We want a folding 10 inch camera quadcopter in next year's catalogue. The buyers are fire brigades, survey firms and university labs that need live pictures plus a sensor box of their own. Plan on 5,000 a year. It has to carry 2.5 kg of payload for about 10 minutes and show the pilot a daylight and a thermal picture, from straight down to at least 30° above level. Video goes out by radio, or by optical fibre inside tunnels and plant. Antennas are standard SMA, and settings go in over USB-C.

One person carries it, so keep it under 4 kg without payload. With antennas and payload off it must go into our 700 x 300 x 250 mm case, propellers and battery still on, and open up without tools. It has to run on the pack we already sell: 21.6 V, 15 Ah, 120 A peak, 155 x 71 x 71 mm, 1.42 kg, with a thermistor but no protection electronics inside. Expect light rain and 0 to 35 °C. It should survive an 8 g landing without payload, and the payload fixings should take 3 g even if it all lands on one of them.

These customers do their own repairs, so a broken arm must be replaceable with hand tools and no soldering. I'd like parts and assembly to come in at about €1,800, so that we can list it near €4,500. Spend the money on cameras and electronics before the airframe. Processes and suppliers are up to you.

**Design reasoning**

**What the loads come to**

I budget 3.2 kg ready to fly, so 5.7 kg with payload, or 56 N in the hover. That needs about 9,700 rpm. Thrust grows with the square of speed, so 12,000 rpm, near the pack's current limit, gives about 86 N, or 1.5 times the weight. That is 21.5 N a rotor, and I design each arm for 30 N. An 8 g landing without payload puts 3.2 x 9.81 x 8 / 4 = 63 N on each foot. The pack and its holder, 1.52 kg, pull with 120 N. The payload at 3 g is 74 N on one fixing, taken as 75.

**Pack below, payload on top**

The pack is the biggest lump, so it hangs under the body, 21 mm clear of the ground in its holder. A payload under it would need longer legs. The legs fold inward along the arms: each pivots 141 mm from the arm's hinge and reaches 115 mm. An 80 mm payload would make that 195 mm, well past the hinge. So the payload goes on top, on 25 mm pillars of its own, screwed to four blind M4 nuts at 60 x 160 mm. Each nut is 14 mm from a standoff that leads its load into the lower plate.

**Getting into the case**

A rigid frame measures 690 x 650 mm over the propellers and can't fit. Plug-in arms would fit, but put twelve motor contacts out in the rain. I swing the arms level instead, all rearward: the front pair by 120°, the rear pair by 60°. They end up parallel, with the front motors about 12 mm short of the rear hinge caps. With the blades turned roughly along the arms, the folded aircraft is about 610 x 236 x 188 mm.

**Two plates as the frame**

Two 3 mm plates stand 30 mm apart on sixteen standoffs. That depth takes the speed controller with the autopilot above it, and gives the hinges a long couple. Carbon laminate is stiffer, but phenolic laminate costs far less and doesn't screen the antennas. It can serve because the pair is deep: at the waist, the two front feet in the landing give 126 N x 189 mm = 24 N·m, or 720 N in each plate. Beside the lower plate's cooler opening, 105 mm² of section sees 6.9 MPa. Both plates are milled.

**A hinge that doesn't hang on its screws**

Thrust bends each hinge with 30 N x 166 mm = 5 N·m. The arm root turns on a 6 mm aluminium post in two PTFE-lined bushes, 25.8 mm apart, so each bush takes 193 N, or 8 MPa. The post's ends are spigots in the plates; the screws only hold things together. In the landing the foot acts 154 mm out, giving 9.7 N·m, 310 N on each plate and about 73 MPa on the edge of the hole.

The arms are bought carbon tubes, 18 x 16 mm. Where the tube leaves its root, the landing's 63 N x 124 mm over 215 mm³ is 36 MPa. Roots and motor mounts are die-cast aluminium, as 20,000 of each a year pay for the tools. Front and rear roots share one casting and differ only in milling; the front ones are fitted upside down.

**Locks for fingers, not tools**

A sprung pin beside each hinge has an 8° conical collar that wedges into a notch in the root, so wear doesn't become rattle. The spring gives about 6 N locked and 17 N with the button pressed 4 mm. Stops in the housings lie just beyond the notches, so the lock, not the stop, sets the arm's angle.

Each foot stands 13 mm outboard of its leg pin, so weight presses the leg against its stop. A small stainless wedge bolt, metal injection moulded, locks it down or folded; finger and thumb draw it back against 4 to 10 N.

**Motors and current**

A loaded hover takes 0.244 N·m a rotor, and the 2820 motor is rated at 0.31. At 900 rpm per volt the hover takes 23 A; the 0.55 N·m peak takes 52 A. Four such peaks exceed the pack, so the autopilot holds the total to 120 A. The pack feeds a keyed 100 A plug, a 100 A fuse and a four-channel controller. As the pack doesn't protect itself, the autopilot also reads its temperature through two signal pins in that plug.

**Heat in a closed body**

The body must be shut against rain, so the controller and video transmitter sit on finned coolers that reach through its floor into a duct in the battery tray. A blower drives an estimated 0.6 l/s over both. At 3.2 K/W, the controller's 10 W raise its cooler by 32 K. The 4 W video processor hangs under a finned spreader on the top plate. Spreader and coolers are extrusions.

**Two cameras on one tilt axis**

Both cameras share a pod, turned by a micro servo inside it. Even with its 70 g acting at the full 24.5 mm radius, the pod needs 0.017 N·m, and the servo is rated at 0.1. The wires swing in an open channel across its back.

**Mouldings and small parts**

Body, housings, caps, tray, propellers and pod shells are glass-filled nylon mouldings. The battery holder is flame-retardant PC-ABS, in two like halves from one tool. Feet and port cover are TPU. Gaskets are die-cut foam; pivot posts and lock pins are turned. Cameras, motors, antennas and all boards except the autopilot are bought.

**Wires, assembly and repair**

Each motor's three leads run inside the tube, make a slack loop past the hinge, and enter the body through a slit grommet to a keyed plug. Assembly starts from the bottom plate: standoffs and posts, tray, coolers, body, boards, arms, nose, then the deck on its gasket. The deck's leads lie in loops, so it can be laid beside the frame while still plugged in. To change an arm, take off the rear buttons and upper caps, lift the deck, peel the gasket back over the grommet, unplug the motor and raise the arm off its post; at the front, the lower button and the lock pin come off first.

**Check against the brief**

- Payload 2.5 kg: met for a centred payload on the 3.2 kg budget, with thrust of 1.5 times the weight and motors rated 27% above the loaded hover. An overheated motor can bring the whole load down on someone, and 2816 motors, rated at 0.25 N·m, would be 3% short on an aircraft of 3.5 kg. The 2820 motors allow for 3.6 kg, which takes 0.244 x 6.1 / 5.7 = 0.26 N·m, and for a payload whose centre of mass lies 30 mm off the middle both ways. That adds 2.5 / 6.1 x (30 / 215 + 30 / 195) = 12% on one rotor, so 0.29 N·m against the rated 0.31. Those 6% rest on an estimated torque, so this case isn't shown until hover torque and winding heat are measured; if they are too high, it takes a larger motor. The manual sets those 30 mm as the limit.
- 10 minutes loaded: to be tested. The rotors take about 990 W; at 80% efficiency, 80% of the pack's 324 Wh lasts 12.6 minutes.
- Two pictures, 30° up to straight down: met, 40° up to 90° down.
- Radio and fibre video, SMA, USB-C: met; the fibre itself and its reel are extra.
- Under 4 kg: met on the 3.2 kg budget. Heavier parts could bring it near 3.6 kg.
- Case: met, 610 x 236 x 188 mm.
- Opens without tools: met for arms, legs and antennas.
- Given pack: met for size and voltage, and for current with 120 A only in bursts, as plug and fuse are rated at 100 A.
- Light rain: to be tested. The body is gasketed, but the motors are open.
- 0 to 35 °C: missed with full payload over a whole charge. The pack warms by an estimated 35 to 45 K and the aircraft lands at 70 °C, so above about 25 °C heat may end the flight first. Even 10 minutes could end at 35 + 45 x 10 / 12.6 = 71 °C, just past that limit. Air round the closed pack would hardly cool its middle cells in that time, so the manual asks for a pack cooled to 20 °C before any such flight. As the pack's heat grows with the cube of the weight, 10 minutes at 3.6 kg would then end near 20 + 45 x 10 / 12.6 x (6.1 / 5.7)³ = 64 °C, still to be proven in 35 °C air with full payload. From 60 °C the autopilot also holds the motors to 70 A, while this hover takes 990 x (6.1 / 5.7)¹·⁵ / 0.8 / 21.6 = 63 A. That leaves hardly any thrust in reserve, and once the pack sags below 19.6 V not even enough to hover, so the limit must be reworked before release. You have yet to say whether buyers can cool their packs; if not, the pack itself must change. A pack at 0 °C, and the boards on coolers at 68 °C in 35 °C air, are also untested.
- 8 g landing: to be tested, above all the hinge holes in the phenolic plates, and landings on two feet, which double the 73 MPa there. If the laminate's strength doesn't cover that, the plates must be thicker, to make room for longer spigots under the screw heads.
- Payload fixings at 3 g: to be tested, 75 N on one nut.
- Arm change without soldering: met if the spare arm comes with its motor and plug; a motor moved to a new arm needs its plug soldered on again.
- €1,800: not costed; quotes must show the total, and the airframe's share of it, before release. Phenolic plates, the shared root casting, the like holder halves and caps that fit above and below all serve it.

The motor mounts' clamp screws may only be set to 0.3 N·m, to spare the cast ears. Whether that grips the tube is still open; if it slips, the ears must be thicker.

design.py (build123d, millimetres) builds the pieces and their assembly, and ends with product, the parts list, where each made piece names the folder of its shop programs. Its other words: bodies: what moves as one, the first standing still; joins: how the copies of a body hold; joints: a tree, each at 0 in the pose drawn; stops: copies that meet at the end of a range; springs: their two ends; cables: drawn only; order: each copy with the way it comes from, and how far; show: about six seconds of the product at work; yearly: how many are made in a year; spec: the ratings, loads, sizes and flows of such a product; drives: what moves each axis; tools: tool points with their payload; balances: it walks, flies, swims or balances. Part 1 of 4:

FILE: design.py
"""Folding 10 inch camera quadcopter. The nose points to -y, and the aircraft's left is +x."""

import functools
import math

from build123d import *


# Stance
MOTOR_X, MOTOR_Y, ARM_Z = 215, 195, 141
SWEEP = 30  # of each arm from the cross axis
ARM_LENGTH = 166  # fold axis to rotor axis
FRONT, REAR, LEFT, RIGHT = -1, 1, 1, -1
FOLD, OVERTRAVEL = {FRONT: 120, REAR: 60}, 0.7  # all arms fold rearward; the stops lie beyond the lock's notches
DRAFT, WALL_DRAFT, LEAD_IN = 1, 0.6, 0.4
SHUT_OFF = 3  # the lean of a notch's edges, where the halves of its mould shut on each other
CORNER_R, ROOT_R = 0.7, 0.5  # inside the mouldings: between walls, and at the roots of ribs and bosses

# Plates
PLATE, GAP = 3, 30
WAIST, WAIST_Y = 40.5, (-67, 50)
TONGUE, TONGUE_Y, CHIN_Y = 33, -155, -147
TAIL, TAIL_Y, TAPER_Y = 28, 172.5, 141
POST_D, POST_BORE = 5, 5.2  # M3 standoffs
NOSE_POST, WAIST_POST, TAIL_POST = (35.5, -136.5), (31, 66), (27, 130)
M3_CLEAR, M3_SINK = 3.2, 6.72  # ISO 10642
SINK_WINDOW = (34, 50)
COAX_WINDOW, COAX_Y = (30, 14), 147
COOLER_WINDOW, STRAP_WINDOW, STRAP_WINDOW_Y = (46, 49), (26, 40), 54
PAYLOAD_POINTS, PAYLOAD_NUT_HOLE, PAYLOAD_NUT, PAYLOAD_THREAD = (60, 160), 6, (8, 6), 8  # four blind M4 nuts, beside the waist's standoffs and clear of the spreader
PAYLOAD_RISE = 25  # a payload's own pillars hold it this high over the deck

# Main body
BODY_INSET, BODY_WALL, BODY_FLOOR, BODY_FRONT = 3, 1.5, 1.3, -126
RIM, RIM_HEIGHT = 2.7, 1.8
BODY_ROOT_R = 0.35  # round the bosses, which stand close to the coolers and the fuse holder
GASKET, GASKET_FITTED, GASKET_EDGE, GASKET_WIDTH = 2, 1.35, RIM - 0.1, 3.4
COLLAR_BORE, COLLAR_SLOT = 5.4, 7  # the front collars locate the body; the others are slots for its shrinkage
BODY_SCREW_Y, BODY_SCREW_HOLE, BODY_BOSS = 118, 3.6, (6.4, 12)  # four screws draw the body on to the bottom plate; their holes allow for its shrinkage
WIRE_Y, POD_WIRE_X = 93, -9
NOTCH, GROMMET_LIP, GROMMET_SIDES = (9, 7), 1.5, (1.2, 2.2)  # width and depth under the wires; the grommet's flanges, inside and outside
PHASE, BRAID, PHASE_PITCH, POD_BUNDLE = 3, 3.5, 3.6, 3.8  # across a 16 AWG silicone motor wire and its sleeve, between two in the grommet, across the pod's wires
VENT_Y, VENT_SIZE, STATIC_PORT = 63, (8, 15), 2
USB_RISE, USB_WINDOW, COVER_BARB = 1.6, (13, 7.5), 0.3  # USB-C
COVER_ANCHOR, COVER_STUD, COVER_TAB = 16, 2.5, (6, 3)  # the tether's stud; length and lift of the pull tab
FIBRE_Z, FIBRE_WINDOW = 138.5, (10, 10)  # LC simplex

# Arm housings and their caps
WING_SIDE, WING_END, WING_WALL = 20.5, {FRONT: 32, REAR: 25}, 2.2
WING_ROOT, WING_KINK, WING_GROOVE = 46.5, 4, 25
STOP_BOSS, STOP_OFFSET, FOLD_STOP = 8.8, 16.1, 24.5
STOP_FACE, STOP_BORE = 4.1, 5.1  # from the standoff's axis; the bore is narrowest where the arm meets it
RIB_PITCH, RIB_COUNT, RIB_HEIGHT = 4.5, 12, 1
CAP_HEIGHT, CAP_WALL, CAP_INNER, CAP_COLLAR = 7, 1.4, 42.5, 24

# Arm root and lock
TUBE_D, TUBE_BORE, TUBE_START, TUBE_END = 18, 16, 7.5, 20  # from the fold axis and from the rotor axis
SLEEVE_R, SLEEVE_END = 11.8, 30
THROAT, ROOT_BUSH_BORE = 6, 13.4  # the mouth for the wires stands this far from the fold axis, and has a rubber bush
CHEEK_R, CHEEK_LENGTH, CHEEK_GAP, CHEEK_FACE = 7, 5, 8.5, 13.9
DISC_R, DISC_UNDER = 15.7, 10.9
PIVOT_D, BUSH_BORE, BUSH_D, BUSH_LENGTH, BUSH_FLANGE = 5.97, 6.02, 8, 4, 12
SPIGOT_D, SPIGOT_PLAY, SPIGOT_LENGTH, SPIGOT_SINK = 4.5, 0.02, 1.3, 3.7  # each end of a pivot post stands in its plate
PIN_FLAT, ROOT_PIN, MOUNT_PIN = 12.3, 22, 46  # the screws that clock the tube
LOCK_OFFSET, LOCK_STROKE, LOCK_PROUD = 18.5, 4, 5.5
LOCK_D, LOCK_PLAY, LOCK_COLLAR, LOCK_LENGTH, LOCK_TAPER = 5, 0.03, 9.4, 4, 8  # the collar is a cone, given at its small end
LOCK_TAIL, CLIP_GAP, CLIP_GROOVE = {FRONT: 0.5, REAR: 3}, 1, (3.2, 0.65)  # beyond the far plate; DIN 6799 3.2 on the rear pins
POST_THREAD, POST_DRILL, LOCK_THREAD, LOCK_DRILL = 7, 9, 5, 6.5  # M3 in the pivot posts and lock pins
LOCK_SPRING = {"wire": 0.9, "outer": 7.2, "active_coils": 9, "free_length": 27.4, "fitted_length": GAP / 2 + CHEEK_FACE - LOCK_LENGTH}
BUTTON = {REAR: (20, 6), FRONT: (12, 2.5)}  # across, high
BUTTON_PLAY = 0.6  # in the cap, so that the scar of the button's gate runs clear
STOCK = 0.4  # on the faces of castings that are milled

# Motor mount
POT_R, POT_WALL, POT_BOTTOM, SEAT_Z, SEAT = 15.5, 2.6, -10, 6, 3
CLAMP_R, CLAMP_END, COLLAR_R, COLLAR_LENGTH = 11.2, 53, 11.9, 14
CLAMP_BORE = 18.02  # a slide fit on the tube; the clamp screws are set to 0.3 N m, with threadlocker
EAR_OUT, EAR_HALF, EAR_SCREWS, EAR_Y = 18, 5, (49.5, 42.5), 14.4
SLIT, SAW_D, SAW_Y, SAW_END = 1, 32, 23.5, 44
MOTOR_PCD, WIRE_RISE = 19, 10.3  # four M3 on 19
WIRE_SLOT, WIRE_SLOT_R = 9.8, (8.4, 15.5)  # for three leads side by side; it runs on past the rim of the motor's base
NECK_WEB = 2.4
SIDE_FLAT, SIDE_FLAT_X, SIDE_FLAT_Y = 12, (19.5, 40), CLAMP_R + 0.3  # the flat on each side of the sleeve: its height, its ends from the rotor, and its face
DIMPLE_X, DIMPLE_D, DIMPLE_DEPTH = 37, 2.5, 0.6
LEG_PIVOT, LUG, TONGUE_R, TONGUE_HALF = (25, 26), (12, 35.5), 8.5, 3  # inboard of the rotor, below the arm
LEG_PIN, LEG_SEAT, LEG_HOLE, LEG_CORE = 4, 3.97, 4.05, 3.6  # ISO 2338, pressed into the tongue
WIRE_WAY, WIRE_FLANGE = 12, 1.5

# Leg
KNUCKLE_R, KNUCKLE_HALF, KNUCKLE_DROP, FORK_HALF = 8.5, 6.8, 19, 3.2
LEG_OFFSET, LEG_LEAN, LEG_FOLD = 8, 3, 90
SOCKET_LENGTH, ROD_D, ROD_TOP = 18, 7, 2
FOOT_HEIGHT, FOOT_SOLE, FOOT_R, FOOT_WIDEST, FOOT_POCKET = 28, 5, 7.8, 5, (4, 3)
DETENT_ANGLE, DETENT_STROKE, DETENT_BORE = 22, 3, 5.4
BOLT_THICK, BOLT_HALF, BOLT_PLAY, BOLT_BACK, BOLT_LUG = 3.4, 9, 0.2, 10.2, 14.6  # the back and the ends of its lugs from the leg pin
TOOTH_TIP, TOOTH_ROOT, TOOTH_HALF, TOOTH_TAPER = 6, 8.7, 3.8, 5
BOLT_SLOT, DETENT_NOTCH_R = 3.5, 4.4  # the notches and the slot end this far from the leg pin
DETENT_SPRING = {"wire": 0.55, "outer": 4.8, "active_coils": 6, "free_length": 11.5, "fitted_length": 9}

# Motor and propeller
BELL_D, BELL_BOTTOM, BELL_TOP, SHAFT_D, SHAFT_TOP = 33.4, 9, 38, 5, 61
STATOR_D, STATOR_Z, STATOR_HEIGHT, SLOTS, POLES = 28, 11.5, 20, 12, 14
STATOR_TOOTH, COIL_THICK, AIR_GAP, MAGNET, BELL_WALL = 2.2, 1, 0.25, (1.2, 4.6), 1.3
BEARING_Z, MOTOR_BASE_R, WINDING_Z = (4, 27), 13.5, 8.9
BEARING_D, BEARING_WIDTH, BEARING_LAND = 11, 5, 9.6  # 685 ZZ; the land between the two takes the thrust
HUB_D, HUB_HEIGHT = 14, 13
HUB_BORE = 5.1  # drilled after moulding, which takes the central gate away
BLADE = [(4, 9.5, 0, 6.5, 5), (9, 11, 0.16, 6.5, 4.8), (16, 14, 0.52, 6.7, 4.2), (26, 20, 0.63, 7.3, 3.3), (42, 25, 0.47, 7.3, 2.7), (65, 24, 0.31, 7, 2.2),
         (90, 19.5, 0.22, 6.7, 1.9), (110, 14.5, 0.18, 6.3, 1.5), (123, 9.5, 0.16, 6, 1.2), (130, 5, 0.16, 5.8, 1)]  # radius, chord in plan, slope, height, thickness
CAMBER, TRAILING_EDGE = 0.04, 0.5

# Camera pod
POD_Y, POD_Z, POD_TILT, TILT_UP, TILT_DOWN = -171, 136, 28, 40, 90
POD_R, POD_HALF, POD_WALL, POD_FACE = 24.5, 27, 1.5, 24.5
VISOR, VISOR_START, POD_CHIN = (51.6, 29), 8, (-20.6, 7)
LENS_X, LENS_D, BEZEL_D = 13, 15, 18.6
CAMERA, CAMERA_EAR, CAMERA_SEAT = 19, 12, 9.5
POD_SCREW_Y, POD_CHANNEL, POD_FLOOR = 16, 9, 4  # the cable channel's width, and its floor behind the tilt axis
POD_INLET, POD_INLET_Y, POD_DRAIN, POD_DRAIN_Y = 6, -3, 1.2, -10.5
SEAL, SEAL_FITTED = 1.5, 1.2  # O-ring 15 x 1.5
SERVO_LUGS, SERVO_LUG_X, SERVO_HALF = (-8.3, 17.3), 11, 4
NOSE_CHEEK, NOSE_CHEEK_R, NOSE_WALL_Y = (28.2, 32.5), 15, -145.5
TILT_HUB_D, TILT_HUB_SEAT, TILT_HUB_LENGTH, TILT_HUB_FLANGE = 7.08, 4.2, 9.3, 11
SPLINE_D, SPLINE_ROOT, SPLINE_TEETH, SPLINE_DEPTH, SPLINE_PLAY, SPLINE_TAP = 4, 3.5, 20, 3.3, 0.03, 5
TILT_HUB_HOLE, TILT_SCREW_SEAT, POD_SCREW_SEAT = 7, 2, 3

# Heat spreader
SINK_Y, SINK_LENGTH, SINK_HALF, SINK_HEIGHT, SINK_BASE, SINK_RAIL = -4, 104, 24, 11, 2, 6
SINK_FINS = [(2.6, 1.6, 6), (7.6, 1.6, 6.8), (12.75, 2.4, 8.5)]  # x, thickness, height
SINK_RIB, SINK_RIB_DROP, SINK_RIB_LENGTH = 5.5, 3.5, 44
SINK_SCREWS = (42, 88)
VIDEO_HOLES = 25.5  # M2 on 25.5
THERMAL_PAD, THERMAL_FITTED, VIDEO_CHIP = 1, 0.8, (17, 26)

# The coolers of speed controller and video transmitter, and the blower that drives air aft over both, through the battery tray
COOLER, COOLER_BASE, COOLER_DEPTH, COOLER_SEAT, TRANSMITTER_Y = (44, 46), 2.2, 8, (21, 38), 104
COOLER_LAND, COOLER_GASKET, COOLER_LEDGE = 37, 1.5, 1  # the land stops on the body's floor, and the ledge round it squeezes the gasket by a third
COOLER_FINS, COOLER_FIN, COOLER_RAIL = (1.8, 5.4, 9), 1.2, 6
COOLER_THREAD, COOLER_DRILL, TRANSISTOR = 5.7, 6.5, 1.2
BLOWER_AT, BLOWER, BLOWER_HOLES, BLOWER_EAR = (16.5, -92), (35, 10), 29, 4
BLOWER_LEAD_AT, BLOWER_LEAD_WAY = (20, -104), (7, 5.5)  # its plug passes the floor, and its back then covers the opening

# Antennas
FAN_CENTRE, FAN_LEAN, FAN_SPREAD, FAN_RADIUS = (141.5, 139.5), 20, 27, 39.5
BASE_HALF, BASE_Y, BASE_WALL = 25.5, (131, 167), 2
BASE_STEPS = [(0, 4), (3, 10.5), (12, 19)]  # set back, height
BASE_RECESS, BASE_RECESS_X = (12, 5, 0.8), 8.5  # two, in the second step
BASE_SCREWS = [(18, 138.5), (9, 159)]
SMA_D, SMA_HOLE, SMA_PITCH, SMA_LENGTH, JACK_NUT = 6.35, 6.5, 0.706, 11, 5  # SMA, 1/4-36
JACK_FLATS, JACK_FLANGE, JACK_RIB = 8, 2, 2
MAST_D, ELEMENT_D, DIPOLE_OFFSET, DIPOLE_Z, DIPOLE_HALF, DIPOLE_BEND = 6, 3.5, 24, 182, 157, 12
BRACKET_HALF, BRACKET_PLAY = 4.8, 0.05

# Battery
PACK, PACK_R, PACK_Z = (71, 155, 71), 4, 34.5  # 6S3P of 21700 cells
HOLDER_Y, HOLDER_BOTTOM, HOLDER_WIDTH, HOLDER_HEIGHT, HOLDER_R, HOLDER_WALL = -3, 21, 82, 93, 8, 1.1
HOLDER_STRAIGHT, HOLDER_END, WINDOW, WINDOW_Z = 76, 85.5, (53, 69), 70
HOLDER_RIBS = (60, 56)  # between the upright ribs, and between the level ones
TRAY_WIDTH, TRAY_Y, TRAY_HEIGHT, TRAY_WALL, TRAY_SEAT, TRAY_RIB, TRAY_DUCT = 74, (-74, 127), 7, 1.4, 2, 1.4, 46
TRAY_BOSS, TRAY_POCKET_R = 9.6, 0.8
PEG_X, PEG_D, PEG_LENGTH, PEG_HOLE = 14, 8, 7, 8.4  # two pegs under the tray locate the holder
CUSHION, CUSHION_FITTED, CUSHION_X, CUSHION_Y = (6, 62, 3), 2, 28.5, 70  # foam takes up 1 mm on each size of the pack
LAP, LAP_X, LAP_Y = (5, 5, 1.3), 22, 14  # tongues across the holder's seam: width, length, thickness
PAD, PAD_SIZE, PAD_RIM, PAD_R = 3, (68, 120), 12, 5  # the straps squeeze it by a third
STRAP_Y, STRAP_WIDTH, STRAP, BUCKLE_Z = 44, 25, 1.4, 100
PLUG_AT, PLUG_SIZE, PLUG_LENGTH, PLUG_POLES, PLUG_SCREWS, PLUG_FACE_Z = (-13.5, -97), (22, 11), 23, 11, 32, 105
PLUG_NOSE, PLUG_PIN, SENSE_PIN, SENSE_PITCH = 10, 6.5, 1, 5  # two small pins carry the pack's thermistor
BALANCE_PLUG, BALANCE_Z = (20, 5.7, 7.5), 88  # JST XH, 7 ways
FUSE_AT, FUSE_BASE, FUSE_SEAT, FUSE_STUD = (8, -70), (13, 44, 3), (12, 8.5), 9.5
FUSE_EAR_X, FUSE_EAR_Y = -10, (-15, 5)  # the holder's two screws, from its middle
SPRING_WASHER = 1.2  # DIN 6796 M5, pressed flat
FUSE_BLADE, FUSE_BODY, FUSE_PITCH = (12, 41, 0.8), (12, 16, 8), 30  # MIDI, M5 on 30
LUG_RING, LUG_LENGTH, LUG_TURNS = 1, 15, (220, 0)

# Boards
STACK, BOSS_HEIGHT, BOARD, SPACER = 30.5, 5, 1.6, 9  # M3 on 30.5
AUTOPILOT, AUTOPILOT_R = (68, 56), 3
DAMPER_FLANGE, DAMPER_FITTED, DAMPER_HOLE, SLEEVE_D, WASHER = 1.5, 1.3, 5.5, 4, 0.5
PHASE_PAD_X, PHASE_PADS, TRANSMITTER, TRANSMITTER_PORT = 20.5, (2.5, 6, 9.5), 38, 15.5
RADIO_Y, FIBRE_Y, MODULE, MODULE_HOLES, MODULE_BOSS = 62, 146, (30, 42), (23, 34), 6.5
MOTOR_PLUG_AT, MOTOR_PLUG, MOTOR_PLUG_LENGTHS, MOTOR_POLES = (23, 64), (8.3, 20.5), (16, 12, 7), 6  # MR60: socket, plug and its nose
CAPACITOR_AT, CAPACITOR = (-11, -47), (12.5, 25)
SOCKETS = {"controller": (0, REAR), "radio": (-13.5, REAR), "fibre": (14, REAR), "pod": (-11, FRONT), "pack": (3.2, FRONT), "blower": (13, FRONT)}  # at the edges
UPRIGHT_SOCKETS = {"transmitter": (-26, 23.5), "processor": (25, -23.5)}
PILOT_22, PILOT_29 = 1.8, 2.4  # for thread-forming screws

FLOOR_Z, DECK_Z = ARM_Z - GAP / 2, ARM_Z + GAP / 2
BELLY_Z, TOP_Z = FLOOR_Z - PLATE, DECK_Z + PLATE
BODY_HEIGHT = GAP - GASKET_FITTED
TRAY_Z = BELLY_Z - TRAY_HEIGHT
CONTROLLER_Z = FLOOR_Z + BOSS_HEIGHT
AUTOPILOT_Z = CONTROLLER_Z + BOARD + SPACER + DAMPER_FITTED
STACK_TOP, USB_Z = AUTOPILOT_Z + BOARD + DAMPER_FITTED, AUTOPILOT_Z + BOARD + USB_RISE
COOLER_TOP = BOSS_HEIGHT - TRANSISTOR - THERMAL_FITTED
FUSE_Z = FLOOR_Z + FUSE_SEAT[1]
VIDEO_Z = TOP_Z - SINK_RIB_DROP
TUBE_LENGTH = ARM_LENGTH - TUBE_START - TUBE_END
ARMS = {"front left": (LEFT, FRONT), "front right": (RIGHT, FRONT), "rear left": (LEFT, REAR), "rear right": (RIGHT, REAR)}
UP, DOWN = (Align.CENTER, Align.CENTER, Align.MIN), (Align.CENTER, Align.CENTER, Align.MAX)


def sin(angle):
    return math.sin(math.radians(angle))


def cos(angle):
    return math.cos(math.radians(angle))


def tan(angle):
    return math.tan(math.radians(angle))


PIVOT_X, PIVOT_Y = MOTOR_X - ARM_LENGTH * cos(SWEEP), MOTOR_Y - ARM_LENGTH * sin(SWEEP)
LEG_LENGTH = round((ARM_Z - LEG_PIVOT[1] - KNUCKLE_DROP) / cos(LEG_LEAN), 1)
DETENT_FLOOR = BOLT_BACK + DETENT_SPRING["fitted_length"]


def on_arm(along, ahead, end):
    """A place beside a left arm: along it from its fold axis, and square to it toward the nose."""
    return PIVOT_X + along * cos(SWEEP) + end * ahead * sin(SWEEP), end * (PIVOT_Y + along * sin(SWEEP)) - ahead * cos(SWEEP)


def rear_root(x, ahead):
    """Where a line beside the rear left arm comes to x."""
    return on_arm((x - on_arm(0, ahead, REAR)[0]) / cos(SWEEP), ahead, REAR)


def wing_posts(end):
    """The standoffs that stop a left arm, open and folded."""
    return [on_arm(WING_END[end] - STOP_BOSS / 2, STOP_OFFSET, end), (PIVOT_X - STOP_OFFSET, end * PIVOT_Y + FOLD_STOP)]


def pairs(*places):
    return [(side * x, y) for x, y in places for side in (LEFT, RIGHT)]


def square(width, length, y=0):
    return pairs((width / 2, y - length / 2), (width / 2, y + length / 2))


def symmetric(half):
    return half + [(-x, y, radius) for x, y, radius in reversed(half)]


WAIST_POSTS = square(2 * WAIST_POST[0], 2 * WAIST_POST[1])
OPEN_POSTS = pairs(NOSE_POST, TAIL_POST, *wing_posts(FRONT))
CAPPED_POSTS = pairs(*wing_posts(REAR))
PIVOTS = pairs(on_arm(0, 0, FRONT), on_arm(0, 0, REAR))
LOCKS = {end: pairs(on_arm(-LOCK_OFFSET, 0, end)) for end in (FRONT, REAR)}
PLUG_HOLES = [(PLUG_AT[0] + way * PLUG_SCREWS / 2, PLUG_AT[1]) for way in (1, -1)]
FUSE_STUDS = [(FUSE_AT[0], FUSE_AT[1] + end * FUSE_PITCH / 2) for end in (FRONT, REAR)]
FUSE_SCREWS = [(FUSE_AT[0] + FUSE_EAR_X, FUSE_AT[1] + y) for y in FUSE_EAR_Y]
BLOWER_SCREWS = [(BLOWER_AT[0] + way * BLOWER_HOLES / 2, BLOWER_AT[1] + way * BLOWER_HOLES / 2) for way in (1, -1)]
PEGS = pairs((PEG_X, HOLDER_Y))
MODULE_SCREWS = square(*MODULE_HOLES, RADIO_Y) + square(*MODULE_HOLES, FIBRE_Y)
VIDEO_SCREWS = square(VIDEO_HOLES, VIDEO_HOLES)
COOLERS = [(0, 0), (0, TRANSMITTER_Y)]
STACK_SCREWS, TRANSMITTER_SCREWS = (square(STACK, STACK, y) for x, y in COOLERS)
BODY_SCREWS = square(2 * WAIST_POST[0], 2 * BODY_SCREW_Y)
TRAY_SCREWS = WAIST_POSTS + BODY_SCREWS[2:]
MOTOR_SCREWS = square(MOTOR_PCD * cos(45), MOTOR_PCD * sin(45))
LOCK_NOTCHES = {end: (180 - FOLD[end], 180, 180 + FOLD[end]) for end in (FRONT, REAR)}  # stowed on one side, open, stowed on the other side
DETENT_NOTCHES = (DETENT_ANGLE, DETENT_ANGLE - LEG_FOLD)  # down and folded
LEG_AXIS = Pos(LEG_OFFSET, 0, -KNUCKLE_DROP) * Rot(0, -LEG_LEAN, 0)  # in the knuckle
ROD_PLACE = LEG_AXIS * Pos(0, 0, -ROD_TOP)
DETENT_AXIS = Rot(0, 180 - DETENT_ANGLE, 0)  # in the knuckle
WALL_X = WAIST - BODY_INSET + GAP / 2 * tan(DRAFT)  # the body's side at the height of the arms
NOTCHES = [*[Pos(side * WALL_X, end * WIRE_Y, GAP / 2) * Rot(0, 0, 90 - side * 90) for side, end in ARMS.values()],
           Pos(POD_WIRE_X, BODY_FRONT - GAP / 2 * tan(DRAFT), GAP / 2) * Rot(0, 0, -90)]  # in the body, x outward
JACKS = [Pos(0, FAN_CENTRE[0], FAN_CENTRE[1] - TOP_Z) * Rot(-FAN_LEAN, way * FAN_SPREAD, 0) * Pos(0, 0, FAN_RADIUS) for way in (-1, 0, 1)]  # in the antenna base
JACK_SEATS = [Location(Plane(at.origin, Vector(0, 0, 1).cross(at.z_dir).cross(at.z_dir), at.z_dir)) for at in map(Plane, JACKS)]  # the same, with two flats upright


def outline(corners, plane=Plane.XY):
    """A closed sketch through corners (x, y, radius)."""
    with BuildSketch(plane) as sketch:
        Polygon(*[corner[:2] for corner in corners], align=None)
        for x, y, radius in corners:
            if radius:
                fillet(sketch.vertices().sort_by_distance((x, y))[0], radius)
    return sketch.sketch


def section(*points):
    """Half the section of a round piece about z, from points (radius, z) or (radius, z, corner radius)."""
    return outline([(*point, 0)[:3] for point in points], Plane.XZ)


def drafted(sketch, amount, angle=DRAFT, both=False, mode=Mode.ADD):
    """Extrudes a sketch, its walls leaning in by the draft angle (out, if that is negative)."""
    with BuildPart() as prism:
        for face in sketch.faces():
            for length in (amount, -amount) if both else (amount,):
                way = face.normal_at() * length
                block = Solid.extrude(face, way)
                add(block.draft([wall for wall in block.faces() if abs(wall.normal_at().dot(way)) < 1e-6], Plane(face.center(), z_dir=way), angle))
    add(prism.part, mode=mode)


def post(diameter, height, angle=DRAFT, align=UP, mode=Mode.ADD):
    """A drafted boss or cored hole of that diameter at its foot."""
    tip = diameter / 2 - height * tan(angle)
    return Cone(*((diameter / 2, tip) if align == UP else (tip, diameter / 2)), height, align=align, mode=mode)


def inside_corners(part):
    """The edges at which two faces meet in a hollow corner."""
    beside = {}
    for face in part.faces():
        for edge in face.edges():
            beside.setdefault(edge, []).append((face.normal_at(edge @ 0.5), edge % 0.5))
    return ShapeList(edge for edge, sides in beside.items() if sides[0][0].cross(sides[-1][0]).dot(sides[0][1]) < -sin(20))


# Frame


def plate_corners(nose_y):
    edge, rear_end, ahead = 0.4, WING_END[REAR] - 1.2, WING_SIDE - 1.2
    kink = on_arm(WING_KINK, WING_SIDE + edge, FRONT)
    tongue = [(TONGUE, nose_y, 3), (TONGUE, NOSE_WALL_Y - 0.5, 4)] if nose_y < CHIN_Y else [(TONGUE - 1, nose_y, 2)]
    return symmetric([
        *tongue, (WING_ROOT + edge, kink[1], 6), (*kink, 6), (*on_arm(WING_END[FRONT] + edge, WING_SIDE + edge, FRONT), 4), (*on_arm(WING_END[FRONT] + edge, -10, FRONT), 4),
        (WAIST, WAIST_Y[0], 6), (WAIST, WAIST_Y[1] - 5, 4), (WING_ROOT - 1.5, WAIST_Y[1] + 2, 3), (*rear_root(WING_ROOT, ahead), 4),
        (*on_arm(rear_end, ahead, REAR), 3), (*on_arm(rear_end, -16, REAR), 4), (PIVOT_X, TAPER_Y, 6), (WAIST, TAPER_Y, 4), (TAIL, TAIL_Y, 7)])


def plate_holes(top):
    """Countersunk holes, plain holes, and the reamed guides of the lock pins."""
    sunk = OPEN_POSTS + PIVOTS + (WAIST_POSTS if top else [])
    plain = CAPPED_POSTS + (square(*SINK_SCREWS, SINK_Y) + pairs(*BASE_SCREWS) if top else WAIST_POSTS)
    return sunk, plain, LOCKS[FRONT] + LOCKS[REAR]


def plate_seats(top):
    """The places and the diameter of the holes for the payload's nuts, or for the body's screws."""
    return (square(*PAYLOAD_POINTS), PAYLOAD_NUT_HOLE) if top else (BODY_SCREWS, BODY_SCREW_HOLE)


def oblong(y, width, length, radius):
    return symmetric([(width / 2, y + end * length / 2, radius) for end in (FRONT, REAR)])


def plate_windows(top):
    """The corners of each window. Battery socket and blower share one, which runs on over the front strap."""
    if top:
        return [oblong(SINK_Y, *SINK_WINDOW, 3), oblong(COAX_Y, *COAX_WINDOW, 5)]
    (x0, x1), (y0, y1) = ([at + way * (BLOWER[0] / 2 + 1) for way in (-1, 1)] for at in BLOWER_AT)
    socket, (front, back) = PLUG_AT[0] - PLUG_SIZE[0] / 2 - 1, (PLUG_AT[1] + way * (PLUG_SIZE[1] / 2 + 1) for way in (-1, 1))
    y, (width, length) = STRAP_WINDOW_Y, STRAP_WINDOW
    shared = [(socket, front, 3), (x0, front, 1), (x0, y0, 3), (x1, y0, 3), (x1, y1, 3), (TRAY_DUCT / 2, y1, 2), (width / 2, -y - 4, 6), (width / 2, length / 2 - y, 6),
              (-width / 2, length / 2 - y, 6), (-width / 2, -y - 4, 6), (x0, y1 + 2, 2), (x0, back, 1), (socket, back, 3)]
    return [shared, oblong(y, width, length, 6)] + [oblong(at[1], *COOLER_WINDOW, 2.5) for at in COOLERS]


def plate(top):
    (sunk, plain, guides), (seats, seat_d) = plate_holes(top), plate_seats(top)
    outer, inner = (Pos(0, 0, PLATE), Rot(180, 0, 0))[::1 if top else -1]
    with BuildPart() as part:
        extrude(outline(plate_corners(TONGUE_Y if top else CHIN_Y)), PLATE)
        for window in plate_windows(top):
            extrude(outline(window), PLATE, mode=Mode.SUBTRACT)
        with Locations(*plain):
            Hole(M3_CLEAR / 2)
        with Locations(*seats):
            Hole(seat_d / 2)
        with Locations(*PIVOTS):
            Hole(SPIGOT_D / 2)
        with Locations(*[Pos(x, y) * outer for x, y in sunk]):
            CounterSinkHole(M3_CLEAR / 2, M3_SINK / 2, PLATE, 90)
        with Locations(*[Pos(x, y) * inner for x, y in guides]):
            CounterSinkHole(LOCK_D / 2, LOCK_D / 2 + LEAD_IN, PLATE, 90)
    return part.part


def make_top_plate():
    return plate(top=True)


def make_bottom_plate():
    return plate(top=False)


def body_corners(grow):
    """The foot of the main body's wall, grown outward."""
    half, bend = WAIST - BODY_INSET + grow, (grow - BODY_INSET) * 0.2
    return symmetric([(half, BODY_FRONT - grow, 6 + grow), (half, TAPER_Y + bend, 10 + grow), (TAIL + 3.4 * bend, TAIL_Y - BODY_INSET + grow, 5 + grow)])


def body_outline(grow, z=0):
    return outline(body_corners(grow), Plane.XY.offset(z))


@functools.cache
def body_room():
    with BuildPart() as room:
        drafted(body_outline(-BODY_WALL, BODY_FLOOR), GAP, -DRAFT)
        fillet(room.edges().group_by(Axis.Z)[0], CORNER_R)
    return room.part


@functools.cache
def body_ports():
    """The openings in the main body's walls, by the way that their slides draw."""
    ports = {}
    for name, side in (("+X", LEFT), ("-X", RIGHT)):
        with BuildPart() as pins:
            with BuildSketch(Plane.YZ.offset(side * (WAIST - 5.5))):
                with Locations((VENT_Y, GAP / 2)):
                    Circle(STATIC_PORT / 2)
                if side == LEFT:
                    with Locations((0, USB_Z - FLOOR_Z)):
                        RectangleRounded(*USB_WINDOW, 2)
                        with Locations((-COVER_ANCHOR, 0)):
                            Circle(COVER_STUD / 2)
            extrude(amount=side * 60)
        ports[name] = pins.part
    with BuildPart() as pin:
        with BuildSketch(Plane.XZ.offset(5.5 - TAIL_Y)):
            with Locations((0, FIBRE_Z - FLOOR_Z)):
                RectangleRounded(*FIBRE_WINDOW, 1)
        extrude(amount=-60)
    ports["+Y"] = pin.part
    return ports


def notch_outline(grow, x):
    """A notch for wires, open at the top of the wall; z = 0 is the wires' height."""
    half, under = NOTCH[0] / 2 + grow, NOTCH[1] + grow
    return outline(symmetric([(half, -under, half - 1), (half + (under + GAP / 2) * tan(SHUT_OFF), GAP / 2, 0)]), Plane.YZ.offset(x))


@functools.cache
def body_notches():
    """Each arm and the nose come down with their wires and plug, and their grommet slides into its notch."""
    with BuildPart() as notches:
        for at in NOTCHES:
            extrude(at * notch_outline(0, -BODY_WALL - 0.5), BODY_WALL + 1.2)
    return notches.part


def body_collars():
    """The place of each collar, and the length of its bore."""
    return [((x, y), COLLAR_BORE if y < 0 else COLLAR_SLOT) for x, y in WAIST_POSTS + pairs(TAIL_POST)]


def collar_outline(length, grow, z=0):
    with BuildSketch(Plane.XY.offset(z)) as plan:
        if length > COLLAR_BORE:
            SlotOverall(length + 2 * grow, COLLAR_BORE + 2 * grow, rotation=90)
        else:
            Circle(COLLAR_BORE / 2 + grow)
    return plan.sketch


@functools.cache
def body_lead_ins():
    with BuildPart() as cones:
        for at, length in body_collars():
            drafted(Pos(at) * collar_outline(length, LEAD_IN), LEAD_IN, 45)
    return cones.part


@functools.cache
def body_pilots():
    """Blind, and open below, for the screws that come up through the bottom plate."""
    with BuildPart() as pilots:
        with Locations(*BODY_SCREWS):
            post(PILOT_29 + 0.1, BODY_BOSS[1] - 1, WALL_DRAFT)
            post(PILOT_29 + 2 * LEAD_IN, LEAD_IN, 45)
    return pilots.part


def make_main_body():
    """The gasket keeps rain out from above, and the coolers' gaskets shut off the blower's duct; it drains through the collars of the standoffs."""
    with BuildPart() as body:
        extrude(body_outline(RIM, BODY_HEIGHT - RIM_HEIGHT), RIM_HEIGHT)
        with Locations(*NOTCHES):  # the rim leaves room for each grommet
            Box(2 * RIM, notch_outline(GROMMET_LIP + 0.2, 0).bounding_box().size.Y, GAP, mode=Mode.SUBTRACT)
        drafted(body_outline(0), BODY_HEIGHT, -DRAFT)
        fillet(inside_corners(body.part).group_by(Axis.Z)[0], CORNER_R)
        add([body_room(), body_notches()], mode=Mode.SUBTRACT)
        # bosses, collars, and saddles for the capacitor and the motor sockets
        for places, diameter, height in ((STACK_SCREWS + TRANSMITTER_SCREWS, 7.6, BOSS_HEIGHT), (MODULE_SCREWS + PLUG_HOLES + FUSE_SCREWS + BLOWER_SCREWS, 4.8, MODULE_BOSS), (BODY_SCREWS, *BODY_BOSS)):
            with Locations(*[(x, y, BODY_FLOOR) for x, y in places]):
                post(diameter, height - BODY_FLOOR)
        fillet(inside_corners(body.part).group_by(Axis.Z)[0], BODY_ROOT_R)
        for at, length in body_collars():
            drafted(Pos(at) * collar_outline(length, 1.2, BODY_FLOOR), 3.5 - BODY_FLOOR)
            extrude(Pos(at) * collar_outline(length, 0), BOSS_HEIGHT, mode=Mode.SUBTRACT)
        add([body_lead_ins(), body_pilots()], mode=Mode.SUBTRACT)
        with BuildSketch(Plane.XY.offset(BODY_FLOOR), mode=Mode.PRIVATE) as plan:
            with Locations(CAPACITOR_AT), GridLocations(1, CAPACITOR[1] / 2, 1, 2):
                Rectangle(CAPACITOR[0] - 2, 1.3)
        drafted(plan.sketch, 3)
        with Locations((*CAPACITOR_AT, BODY_FLOOR + 1 + CAPACITOR[0] / 2)):
            Cylinder(CAPACITOR[0] / 2 + 0.05, CAPACITOR[1], rotation=(90, 0, 0), mode=Mode.SUBTRACT)
        sockets, seat = square(2 * MOTOR_PLUG_AT[0], 2 * MOTOR_PLUG_AT[1] - MOTOR_PLUG_LENGTHS[0] - 2), (GAP - MOTOR_PLUG[1]) / 2
        with BuildSketch(Plane.XY.offset(BODY_FLOOR), mode=Mode.PRIVATE) as plan:
            with Locations(*sockets), GridLocations(1, 8, 1, 2):
                Rectangle(MOTOR_PLUG[0] + 3, 1.3)
        drafted(plan.sketch, seat + 2.8 - BODY_FLOOR)
        with Locations(*[(x, y, seat) for x, y in sockets]):
            Box(MOTOR_PLUG[0] + 0.1, 12, MOTOR_PLUG[1], align=UP, mode=Mode.SUBTRACT)
        for places, diameter, start in ((STACK_SCREWS + TRANSMITTER_SCREWS, M3_CLEAR, 0), (BLOWER_SCREWS, PILOT_22, 0), (MODULE_SCREWS + PLUG_HOLES + FUSE_SCREWS, PILOT_22, 0.8)):
            with Locations(*[(x, y, start) for x, y in places]):
                Cylinder(diameter / 2, MODULE_BOSS, align=UP, mode=Mode.SUBTRACT)
        with BuildSketch():
            with Locations(*COOLERS):
                Rectangle(COOLER_SEAT[0] + 0.8, COOLER_SEAT[1] + 0.8)
            with Locations(PLUG_AT):
                RectangleRounded(PLUG_SIZE[0] + 0.4, PLUG_SIZE[1] + 0.4, 2)
            with Locations(BLOWER_LEAD_AT):
                RectangleRounded(*BLOWER_LEAD_WAY, 1)
        extrude(amount=BODY_FLOOR, mode=Mode.SUBTRACT)
        add(list(body_ports().values()), mode=Mode.SUBTRACT)
    return body.part


def make_gasket():
    with BuildPart() as gasket:
        extrude(body_outline(GASKET_EDGE), GASKET)
        extrude(body_outline(GASKET_EDGE - GASKET_WIDTH), GASKET, mode=Mode.SUBTRACT)
    return gasket.part


def cover_tab(under):
    """The pull tab, which rises off the wall; or the room under it for a fingernail."""
    root, (length, lift) = USB_WINDOW[0] / 2 + 1, COVER_TAB
    far = [(root + length, 0, 0)] if under else [(root + length - 0.2, lift + 1.3, 0.5), (root - 0.3, 1.3, 0)]
    with BuildPart() as tab:
        extrude(outline([(root, 0, 0), (root + length, lift, 0), *far], Plane.XZ), USB_WINDOW[1] / 2 - 0.5, both=True)
    return tab.part


def make_port_cover():
    """Plugs the USB-C window; it swings aside on a tether, whose stud stays in the wall."""
    (width, height), stud, depth = USB_WINDOW, COVER_STUD / 2, BODY_WALL + 1.1
    with BuildPart() as cover:
        with BuildSketch(mode=Mode.PRIVATE) as plan:
            RectangleRounded(width + 3, height + 3.5, 3)
        drafted(plan.sketch, 1.3, 10)
        add(cover_tab(under=False))
        with Locations((-(COVER_ANCHOR + width / 2) / 2, 0)):
            Box(COVER_ANCHOR - width / 2, 4, 0.8, align=UP)
        add(Pos(-COVER_ANCHOR, 0) * turned((0, 1.3), (2.8, 1.3), (3, 0), (stud, 0), (stud, -BODY_WALL - 0.05), (stud + 0.4, -BODY_WALL - 0.05), (stud - 0.3, -depth), (0, -depth)))
        with BuildSketch():
            RectangleRounded(width, height, 2)
        extrude(amount=-depth)
        # a barb on each long side, ramped both ways
        extrude(outline(symmetric([(height / 2, -BODY_WALL, 0), (height / 2 + COVER_BARB, -(BODY_WALL + depth) / 2, 0), (height / 2, -depth, 0)]), Plane.YZ), width / 4, both=True)
        with BuildSketch():
            RectangleRounded(width - 2.4, height - 2.4, 0.8)
        extrude(amount=-depth, mode=Mode.SUBTRACT)
    return cover.part


def stop_block(end, wall):
    """The corners round the standoff that an open arm rests on, from the outer face of the housing to its inner one."""
    tip, root, near = WING_END[end], WING_END[end] - STOP_BOSS, STOP_OFFSET - STOP_FACE
    return [(*on_arm(tip, WING_SIDE, end), 3.5), (*on_arm(tip, near, end), 1.5), (*on_arm(root, near, end), 3), (*on_arm(root, wall, end), 0.6)]


def housing(corners, end):
    """A left arm housing: its wall, the bores for two standoffs, and a notch for the motor wires."""
    with BuildPart() as part:
        drafted(outline(corners), GAP, WALL_DRAFT)
        with Locations(*[(x, y, GAP / 2) for x, y in wing_posts(end)]):
            post(STOP_BORE, GAP / 2, -WALL_DRAFT, mode=Mode.SUBTRACT)
            post(STOP_BORE, GAP / 2, -WALL_DRAFT, DOWN, Mode.SUBTRACT)
        y = end * WIRE_Y
        notch = outline([(y - 7.5, 7, 4), (y + 7.5, 7, 4), (y + 8.5, GAP + 1, 0), (y - 8.5, GAP + 1, 0)], Plane.YZ.offset(WAIST))
        extrude(notch, WING_WALL + 1, mode=Mode.SUBTRACT)
    return part.part


@functools.cache
def make_front_left_housing():
    inner, room, half = WAIST + 0.2, WAIST + 0.2 + WING_WALL, STOP_BOSS / 2
    (x, y), kink = wing_posts(FRONT)[1], on_arm(WING_KINK, WING_SIDE, FRONT)
    groove = [(*on_arm(WING_GROOVE + along, WING_SIDE - depth, FRONT), 0.5) for along, depth in ((-2, 0), (-1.1, 0.8), (0.3, 0.8), (1.2, 0))]
    return housing([
        (WING_ROOT, kink[1], 1), (*kink, 6), *groove, *stop_block(FRONT, WING_SIDE - WING_WALL), (*on_arm(WING_KINK + 0.6, WING_SIDE - WING_WALL, FRONT), 6),
        (WING_ROOT + 1, kink[1] + WING_WALL, 1), (room, BODY_FRONT + 1, 1), (room, y + 11.8, 0.6), (x - half, y + 3.4, 1), (x - half, y - half, 3), (x + STOP_FACE, y - half, 2),
        (x + STOP_FACE, y + half, 2), (x - 1.9, y + half, 1), (inner, y + 17.5, 0.7), (inner, BODY_FRONT, 2)], FRONT)


def make_front_right_housing():
    with BuildPart() as part:
        add(mirror(make_front_left_housing(), Plane.YZ, mode=Mode.PRIVATE))
    return part.part


def vent(side):
    """The slot in a rear housing that leads outside air to the barometer's port."""
    with BuildPart() as slot:
        with BuildSketch(Plane.YZ.offset(side * (WAIST + 1))):
            with Locations((VENT_Y, GAP / 2)):
                RectangleRounded(*VENT_SIZE, 2)
        extrude(amount=side * 8)
    return slot.part


@functools.cache
def make_rear_left_housing():
    inner, room, half, face = WAIST + 0.2, WAIST + 0.2 + WING_WALL, STOP_BOSS / 2, WING_SIDE - RIB_HEIGHT
    (x, y), root, y0 = wing_posts(REAR)[1], rear_root(WING_ROOT + 0.5, face), WAIST_Y[1]
    wall = housing([
        (inner, y0 - 2, 0.6), (WING_ROOT - 1.5, y0 + 2, 2), (*root, 1), (*on_arm(WING_END[REAR] - STOP_BOSS - 1, face, REAR), 1), (*on_arm(WING_END[REAR] - STOP_BOSS + 0.5, WING_SIDE, REAR), 1),
        *stop_block(REAR, face - WING_WALL), (*rear_root(WING_ROOT, face - WING_WALL), 1), (room, root[1] + 7, 1), (room, y + half - WING_WALL, 1), (x - half, y + half - WING_WALL, 1),
        (x - half, y - half, 3), (x + STOP_FACE, y - half, 2), (x + STOP_FACE, y + half, 2), (inner, y + half, 1.5), (inner, root[1] + 6.2, 2), (root[0] - WING_WALL, root[1] + 0.4, 1),
        (WING_ROOT - 1.5 - WING_WALL, y0 + 3.2, 1), (inner, y0 + 1.2, 0.6)], REAR)
    with BuildPart() as part:
        add(wall)
        with BuildSketch(mode=Mode.PRIVATE) as plan:
            with Locations(*[Pos(*on_arm(WING_END[REAR] - STOP_BOSS - 3.5 - k * RIB_PITCH, face, REAR)) * Rot(0, 0, SWEEP) for k in range(RIB_COUNT)]):
                RectangleRounded(2.2, 2 * RIB_HEIGHT, 0.6)
        drafted(plan.sketch, GAP, WALL_DRAFT)
        add(vent(LEFT), mode=Mode.SUBTRACT)
    return part.part


def make_rear_right_housing():
    with BuildPart() as part:
        add(mirror(make_rear_left_housing(), Plane.YZ, mode=Mode.PRIVATE))
    return part.part


def cap_outline(inset, z=0):
    ahead, tip, back = WING_SIDE + 0.7 - inset, WING_END[REAR] + 0.7 - inset, TAPER_Y + 1.9 - inset
    return outline([(*rear_root(CAP_INNER + inset, ahead), 2.5 - inset), (*on_arm(tip, ahead, REAR), 4.5 - inset), (*on_arm(tip, -17.7 + inset, REAR), 5.5 - inset),
                    (PIVOT_X, back, 8), (CAP_INNER + inset, back, 3 - inset)], Plane.XY.offset(z))


@functools.cache
def cap_room():
    """The inside of a left cap, and the step by which it passes over the plate."""
    with BuildPart() as room:
        drafted(cap_outline(CAP_WALL), CAP_HEIGHT - 2)
        with Locations((CAP_INNER - 1, WAIST_Y[1], 0)):
            Box(WING_ROOT - CAP_INNER + 2.2, TAPER_Y + 0.2 - WAIST_Y[1], PLATE, align=Align.MIN)
    return room.part


@functools.cache
def make_left_cap():
    """Over the rear left hinge; turned over, it is the cap under the rear right one."""
    with BuildPart() as cap:
        drafted(cap_outline(0), CAP_HEIGHT)
        chamfer(cap.edges().group_by(Axis.Z)[-1], 0.9)
        add(cap_room(), mode=Mode.SUBTRACT)
        with Locations(*[(x, y, PLATE) for x, y in wing_posts(REAR)]):
            Cylinder(3.8, CAP_HEIGHT - PLATE - 1.5, align=UP)
        with Locations((*LOCKS[REAR][0], CAP_HEIGHT)):
            post(CAP_COLLAR, 2, 8)
            Cylinder(BUTTON[REAR][0] / 2 + BUTTON_PLAY, 4.2, mode=Mode.SUBTRACT)
        with Locations(*[(x, y, CAP_HEIGHT) for x, y in wing_posts(REAR)]):
            CounterSinkHole(M3_CLEAR / 2, M3_SINK / 2, CAP_HEIGHT - PLATE, 90)
    return cap.part


def make_right_cap():
    with BuildPart() as part:
        add(mirror(make_left_cap(), Plane.YZ, mode=Mode.PRIVATE))
    return part.part


def spreader_section():
    """Corners of the extrusion: two rails, fins that dip toward the middle, and two ribs below for the video processor."""
    rib, rail = VIDEO_HOLES / 2, SINK_HALF - SINK_RAIL
    half = [(rib - SINK_RIB / 2, 0, 0.5), (rib - SINK_RIB / 2, -SINK_RIB_DROP, 0.5), (rib + SINK_RIB / 2, -SINK_RIB_DROP, 0.5), (rib + SINK_RIB / 2, 0, 0.5), (SINK_HALF, 0, 0.5),
            (SINK_HALF, SINK_HEIGHT, 1), (rail, SINK_HEIGHT, 0.8), (rail, SINK_BASE, 0.8)]
    for x, thickness, height in reversed(SINK_FINS):
        half += [(x + thickness / 2, SINK_BASE, 0.8), (x + thickness / 2, height, 0.5), (x - thickness / 2, height, 0.5), (x - thickness / 2, SINK_BASE, 0.8)]
    return symmetric(half)


SINK_TAPS = {3: (square(*SINK_SCREWS), 0, 2.5, 7, 6), 2: (VIDEO_SCREWS, -SINK_RIB_DROP, 1.6, 5, 4.2)}  # places, face, drill, its depth, thread depth


def make_heat_spreader():
    with BuildPart() as sink:
        extrude(outline(spreader_section(), Plane.XZ), SINK_LENGTH / 2, both=True)
        with GridLocations(1, SINK_LENGTH, 1, 2):
            Box(2 * SINK_HALF, SINK_LENGTH - SINK_RIB_LENGTH, SINK_RIB_DROP, align=DOWN, mode=Mode.SUBTRACT)
        for size, (places, face, drill, depth, thread) in SINK_TAPS.items():
            with Locations(*[(x, y, face) for x, y in places]):
                Cylinder(size / 2, thread, align=UP, mode=Mode.SUBTRACT)
                Cylinder(drill / 2, depth, align=UP, mode=Mode.SUBTRACT)
    return sink.part

def cooler_section():
    """Corners of the extrusion: a seat that rises through the body's floor, a land and a ledge on each side of it, fins, and two rails for the board's screws."""
    edge, land, seat, fin = COOLER[0] / 2, COOLER_LAND / 2, COOLER_SEAT[0] / 2, COOLER_FIN / 2
    half = []
    for x, width in [*[(x, fin) for x in COOLER_FINS], (STACK / 2, COOLER_RAIL / 2), (edge - fin, fin)]:
        half += [(x - width, -COOLER_BASE, 0.8), (x - width, -COOLER_DEPTH, 0.5), (x + width, -COOLER_DEPTH, 0.5), (x + width, -COOLER_BASE, 0.8)]
    return symmetric(half[:-1] + [(edge, -COOLER_LEDGE, 0.4), (land, -COOLER_LEDGE, 0.3), (land, 0, 0.4), (seat, 0, 0.3), (seat, COOLER_TOP, 0.5)])


def make_cooler():
    with BuildPart() as cooler:
        extrude(outline(cooler_section(), Plane.XZ), COOLER[1] / 2, both=True)
        with Locations((0, 0, -COOLER_LEDGE)), GridLocations(1, COOLER[1], 1, 2):  # the ledge runs on across both ends
            Box(COOLER[0], COOLER[1] - COOLER_SEAT[1], BOSS_HEIGHT, align=UP, mode=Mode.SUBTRACT)
        with GridLocations(STACK, STACK, 2, 2):
            Cylinder(3 / 2, COOLER_THREAD, align=DOWN, mode=Mode.SUBTRACT)
            Cylinder(2.5 / 2, COOLER_DRILL, align=DOWN, mode=Mode.SUBTRACT)
    return cooler.part


def cooler_gasket_corners():
    """Its outer and its inner edge."""
    return oblong(0, *COOLER, 1), oblong(0, COOLER_LAND + 0.8, COOLER_SEAT[1] + 1, 0.8)


def make_cooler_gasket():
    outer, inner = cooler_gasket_corners()
    with BuildPart() as gasket:
        extrude(outline(outer), COOLER_GASKET)
        extrude(outline(inner), COOLER_GASKET, mode=Mode.SUBTRACT)
    return gasket.part


@functools.cache
def base_block(inset):
    """The antenna base: steps in front, and a facet square to each antenna. With an inset, the room inside it."""
    with BuildPart() as block:
        for back, height in BASE_STEPS:
            front = BASE_Y[0] + back + inset
            with BuildSketch(mode=Mode.PRIVATE) as plan:
                with Locations((0, (front + BASE_Y[1] - inset) / 2)):
                    RectangleRounded(2 * (BASE_HALF - inset - back / 12), BASE_Y[1] - inset - front, 3 - inset)
            drafted(plan.sketch, height - inset, 2 * DRAFT)
        for jack in JACKS:
            split(bisect_by=Plane(jack).offset(-inset), keep=Keep.BOTTOM)
    return block.part


def make_antenna_base(moulded=False):
    """As moulded, it has no holes for the jacks."""
    with BuildPart() as base:
        add(base_block(0))
        add(base_block(BASE_WALL), mode=Mode.SUBTRACT)
        (front, tread), (back, _), (width, length, depth) = BASE_STEPS[1], BASE_STEPS[2], BASE_RECESS
        with BuildSketch(Plane.XY.offset(tread), mode=Mode.PRIVATE) as recesses:
            with Locations(*pairs((BASE_RECESS_X, BASE_Y[0] + (front + back) / 2))):
                RectangleRounded(width, length, 1.2)
        drafted(recesses.sketch, -depth, 5 * DRAFT, mode=Mode.SUBTRACT)
        with BuildPart(mode=Mode.PRIVATE) as bosses:
            with Locations(*pairs(*BASE_SCREWS)):
                post(5.8, BASE_STEPS[-1][1], -DRAFT)
            add(base_block(BASE_WALL / 2), mode=Mode.INTERSECT)
        add(bosses.part)
        for seat in JACK_SEATS:  # two ribs keep each jack from turning
            with BuildPart(mode=Mode.PRIVATE) as ribs:
                with Locations(Plane((seat * Pos(0, 0, -BASE_WALL)).position, Plane(seat).y_dir, (0, 0, 1))), GridLocations(JACK_FLATS + 0.2 + JACK_RIB, 1, 2, 1):
                    Box(JACK_RIB, 6, 12)
                split(bisect_by=Plane(seat).offset(-BASE_WALL - JACK_FLANGE))
                add(base_block(BASE_WALL / 2), mode=Mode.INTERSECT)
            add(ribs.part)
        with Locations(*pairs(*BASE_SCREWS)):
            Cylinder(PILOT_29 / 2, 8, align=UP, mode=Mode.SUBTRACT)
        if not moulded:
            with Locations(*JACKS):
                Cylinder(SMA_HOLE / 2, BASE_WALL, align=DOWN, mode=Mode.SUBTRACT)
    return base.part


# Arms


def collar_radius(z):
    """The cone that the lock's collar and its notches share."""
    return LOCK_COLLAR / 2 + (CHEEK_FACE - z) * tan(LOCK_TAPER)


def arm_root(end, cast=False):
    """About the fold axis, x toward the motor. Front and rear share the casting, which has no holes and carries stock on the faces that are milled."""
    face, hollow, reach = CHEEK_FACE + 2 * STOCK, TUBE_BORE / 2 - 0.5, CHEEK_R + CHEEK_LENGTH + 1
    with BuildPart() as root:
        drafted(outline([(-20, DISC_UNDER, 0), (20, DISC_UNDER, 0), (20, face, 0), (-20, face, 0)], Plane.XZ), DISC_R + 1, both=True)
        Cylinder(DISC_R, 2 * face, mode=Mode.INTERSECT)
        with BuildPart(mode=Mode.PRIVATE) as cheeks:
            drafted(outline(oblong(0, 2 * reach, 2 * face, 0), Plane.XZ), CHEEK_R + 1, both=True)
            with BuildSketch(), Locations((CHEEK_LENGTH / 2, 0)):
                SlotCenterToCenter(CHEEK_LENGTH, 2 * CHEEK_R)
            extrude(amount=face, both=True, mode=Mode.INTERSECT)
        add(cheeks.part)
        revolve(outline([(1, hollow, 0), (1.2, SLEEVE_R, 0.8), (SLEEVE_END - 0.2, SLEEVE_R, 0.8), (SLEEVE_END, hollow, 0)]), Axis.X)
        spine = [(5, -PIN_FLAT, 0), (ROOT_PIN + 4, -PIN_FLAT, 1), (ROOT_PIN + 4, PIN_FLAT, 1), (5, PIN_FLAT, 0)]
        drafted(outline(spine, Plane.XZ), 4, both=True)
        fork = [(-reach, -CHEEK_GAP, 0), (THROAT, -CHEEK_GAP, 0.3), (THROAT, CHEEK_GAP, 0.3), (-reach, CHEEK_GAP, 0)]
        drafted(outline(fork, Plane.XZ), SLEEVE_R + 1, -DRAFT, both=True, mode=Mode.SUBTRACT)
        add(root_bore(), mode=Mode.SUBTRACT)
        if not cast:
            split(bisect_by=Plane.XY.offset(CHEEK_FACE), keep=Keep.BOTTOM)
            split(bisect_by=Plane.XY.offset(-CHEEK_FACE), keep=Keep.TOP)
            Hole(BUSH_D / 2)
            with Locations(*[(LOCK_OFFSET * cos(a), LOCK_OFFSET * sin(a), DISC_UNDER - 0.6) for a in LOCK_NOTCHES[end]]):
                post(2 * collar_radius(DISC_UNDER - 0.6), LOCK_LENGTH, LOCK_TAPER, mode=Mode.SUBTRACT)
            with Locations((ROOT_PIN, 0, 0)):
                Cylinder(2.5 / 2, face, align=UP, mode=Mode.SUBTRACT)
    return root.part


def make_arm_root():
    return arm_root(REAR)


def make_front_arm_root():
    return arm_root(FRONT)


def root_bore():
    """The cored seat for the bonded tube, and the way for the wires behind it."""
    seat, mouth = TUBE_D / 2 + 0.05, TUBE_D / 2 + 0.05 + (SLEEVE_END - TUBE_START) * tan(WALL_DRAFT)
    with BuildPart() as bore:
        revolve(outline([(THROAT - 0.5, 0, 0), (THROAT - 0.5, TUBE_BORE / 2 - 0.05, 0), (TUBE_START, TUBE_BORE / 2, 0), (TUBE_START, seat, 0), (SLEEVE_END - 1, mouth, 0),
                         (SLEEVE_END, mouth + 0.6, 0), (SLEEVE_END, 0, 0)]), Axis.X)
    return bore.part


def post_end():
    """From the face of a spigot to the journal, with z = 0 at the shoulder."""
    spigot, journal = (SPIGOT_D - SPIGOT_PLAY) / 2, PIVOT_D / 2
    return [(spigot - 0.2, SPIGOT_LENGTH), (spigot, SPIGOT_LENGTH - 0.35), (spigot, 0), (journal - 0.15, 0), (journal, -0.6)]


def make_pivot_post():
    with BuildPart() as pivot:
        revolve(section((0, -SPIGOT_LENGTH), *[(r, -z) for r, z in post_end()], *[(r, GAP + z) for r, z in reversed(post_end())], (0, GAP + SPIGOT_LENGTH)), Axis.Z)
        with Locations(Pos(0, 0, GAP + SPIGOT_LENGTH), Pos(0, 0, -SPIGOT_LENGTH) * Rot(180, 0, 0)):
            CounterSinkHole(3 / 2, SPIGOT_SINK / 2, POST_THREAD + 0.5, 90)
            Hole(2.5 / 2, POST_DRILL)
    return pivot.part


LOCK_TOP, CLIP_Z = GAP / 2 + PLATE + LOCK_PROUD, -GAP / 2 - PLATE - CLIP_GAP


def lock_profile(end):
    """From the button's end: neck, collar and the stem that guides the spring. The collar seats 1.1 short of the plate, so that the spring takes up play and wear."""
    stem, under, tip = (LOCK_D - LOCK_PLAY) / 2, CHEEK_FACE - LOCK_LENGTH, -GAP / 2 - PLATE - LOCK_TAIL[end]
    rim, lead = collar_radius(under + 0.5), 2 * LEAD_IN if end == FRONT else LEAD_IN
    return [(stem - LEAD_IN, LOCK_TOP), (stem, LOCK_TOP - LEAD_IN), (stem, CHEEK_FACE), (LOCK_COLLAR / 2, CHEEK_FACE), (rim, under + 0.5), (rim, under), (stem, under),
            (stem, tip + lead), (stem - lead, tip)]


def lock_pin(end):
    profile = lock_profile(end)
    with BuildPart() as pin:
        revolve(section((0, LOCK_TOP), *profile, (0, profile[-1][1])), Axis.Z)
        with Locations((0, 0, LOCK_TOP)):
            Hole(3 / 2, LOCK_THREAD)
            Hole(2.5 / 2, LOCK_DRILL)
        if end == REAR:
            add(Pos(0, 0, CLIP_Z - CLIP_GROOVE[1]) * ring(CLIP_GROOVE[0], LOCK_COLLAR, CLIP_GROOVE[1]), mode=Mode.SUBTRACT)
    return pin.part


def make_lock_pin():
    """At the rear: a clip keeps it and its spring on the bottom plate while the deck is off."""
    return lock_pin(REAR)


def make_front_lock_pin():
    """Its button keeps it in the bottom plate; its stem stands 1 above the free spring, so the deck finds the stem first."""
    return lock_pin(FRONT)


def button(end):
    """Its skirt meets the plate at the end of the lock's stroke."""
    (diameter, height), skirt = BUTTON[end], LOCK_STROKE - LOCK_PROUD
    rim, seat = diameter / 2, LOCK_D / 2 + 0.1
    hollow = [(4, skirt), (4.2, height - 1.8, 0.5), (rim - 1.7, height - 1.8, 0.5), (rim - 1.5, skirt)] if end == REAR else []
    with BuildPart() as knob:
        revolve(section((0, 0), (seat, 0), (seat, skirt), *hollow, (rim, skirt), (rim - 0.2, height, 1.2), (0, height)), Axis.Z)
        with Locations((0, 0, height)):
            CounterSinkHole(M3_CLEAR / 2, M3_SINK / 2, height, 90)
    return knob.part


def make_rear_button():
    return button(REAR)


def make_front_button():
    return button(FRONT)


def spring(sizes):
    with BuildPart() as coil:
        Cylinder(sizes["outer"] / 2, sizes["fitted_length"], align=UP)
        Hole(sizes["outer"] / 2 - sizes["wire"])
    return coil.part


def make_lock_spring():
    return spring(LOCK_SPRING)


def make_detent_spring():
    return spring(DETENT_SPRING)


def mount_room():
    """The hollow under the motor's seat."""
    with BuildPart() as room:
        inside, below = POT_R - POT_WALL, -LEG_PIVOT[1] - 1
        revolve(section((0, below), (inside + 0.7, below), (inside + 0.4, POT_BOTTOM), (inside - 0.1, SEAT_Z - SEAT, 0.4), (0, SEAT_Z - SEAT)), Axis.Z)
    return room.part


def mount_bore(cast):
    """The tube's seat, and the way for the wires into the pot."""
    seat, mouth = (CLAMP_BORE / 2 - 0.49, CLAMP_BORE / 2 - 0.15) if cast else (CLAMP_BORE / 2, CLAMP_BORE / 2)
    with BuildPart() as bore:
        way, step = WIRE_WAY / 2, WIRE_FLANGE - TUBE_END
        revolve(outline([(-CLAMP_END, 0, 0), (-CLAMP_END, mouth + 0.6, 0), (0.8 - CLAMP_END, mouth, 0), (-TUBE_END, seat, 0), (-TUBE_END, TUBE_BORE / 2, 0),
                         (step, TUBE_BORE / 2 - 0.1, 0), (step, way, 0), (-WIRE_RISE, way - 0.15, 0), (-WIRE_RISE, 0, 0)]), Axis.X)
    return bore.part


def wire_slot(z):
    """The way for the motor's leads, through the mount's seat and neck and through the rim of the motor's base."""
    inner, outer = WIRE_SLOT_R
    return outline(oblong(0, outer - inner, WIRE_SLOT, 1.5), Plane(origin=(-(inner + outer) / 2, 0, z)))


def tooth_half(r):
    """Half the thickness of the wedge that the bolt's tooth and its notches share, at r from the leg pin."""
    return BOLT_THICK / 2 - (TOOTH_ROOT - r) * tan(TOOTH_TAPER)


def on_detent(angle, across, r):
    """x and z from the leg pin of a place beside the bolt's line."""
    return r * sin(angle) + across * cos(angle), across * sin(angle) - r * cos(angle)
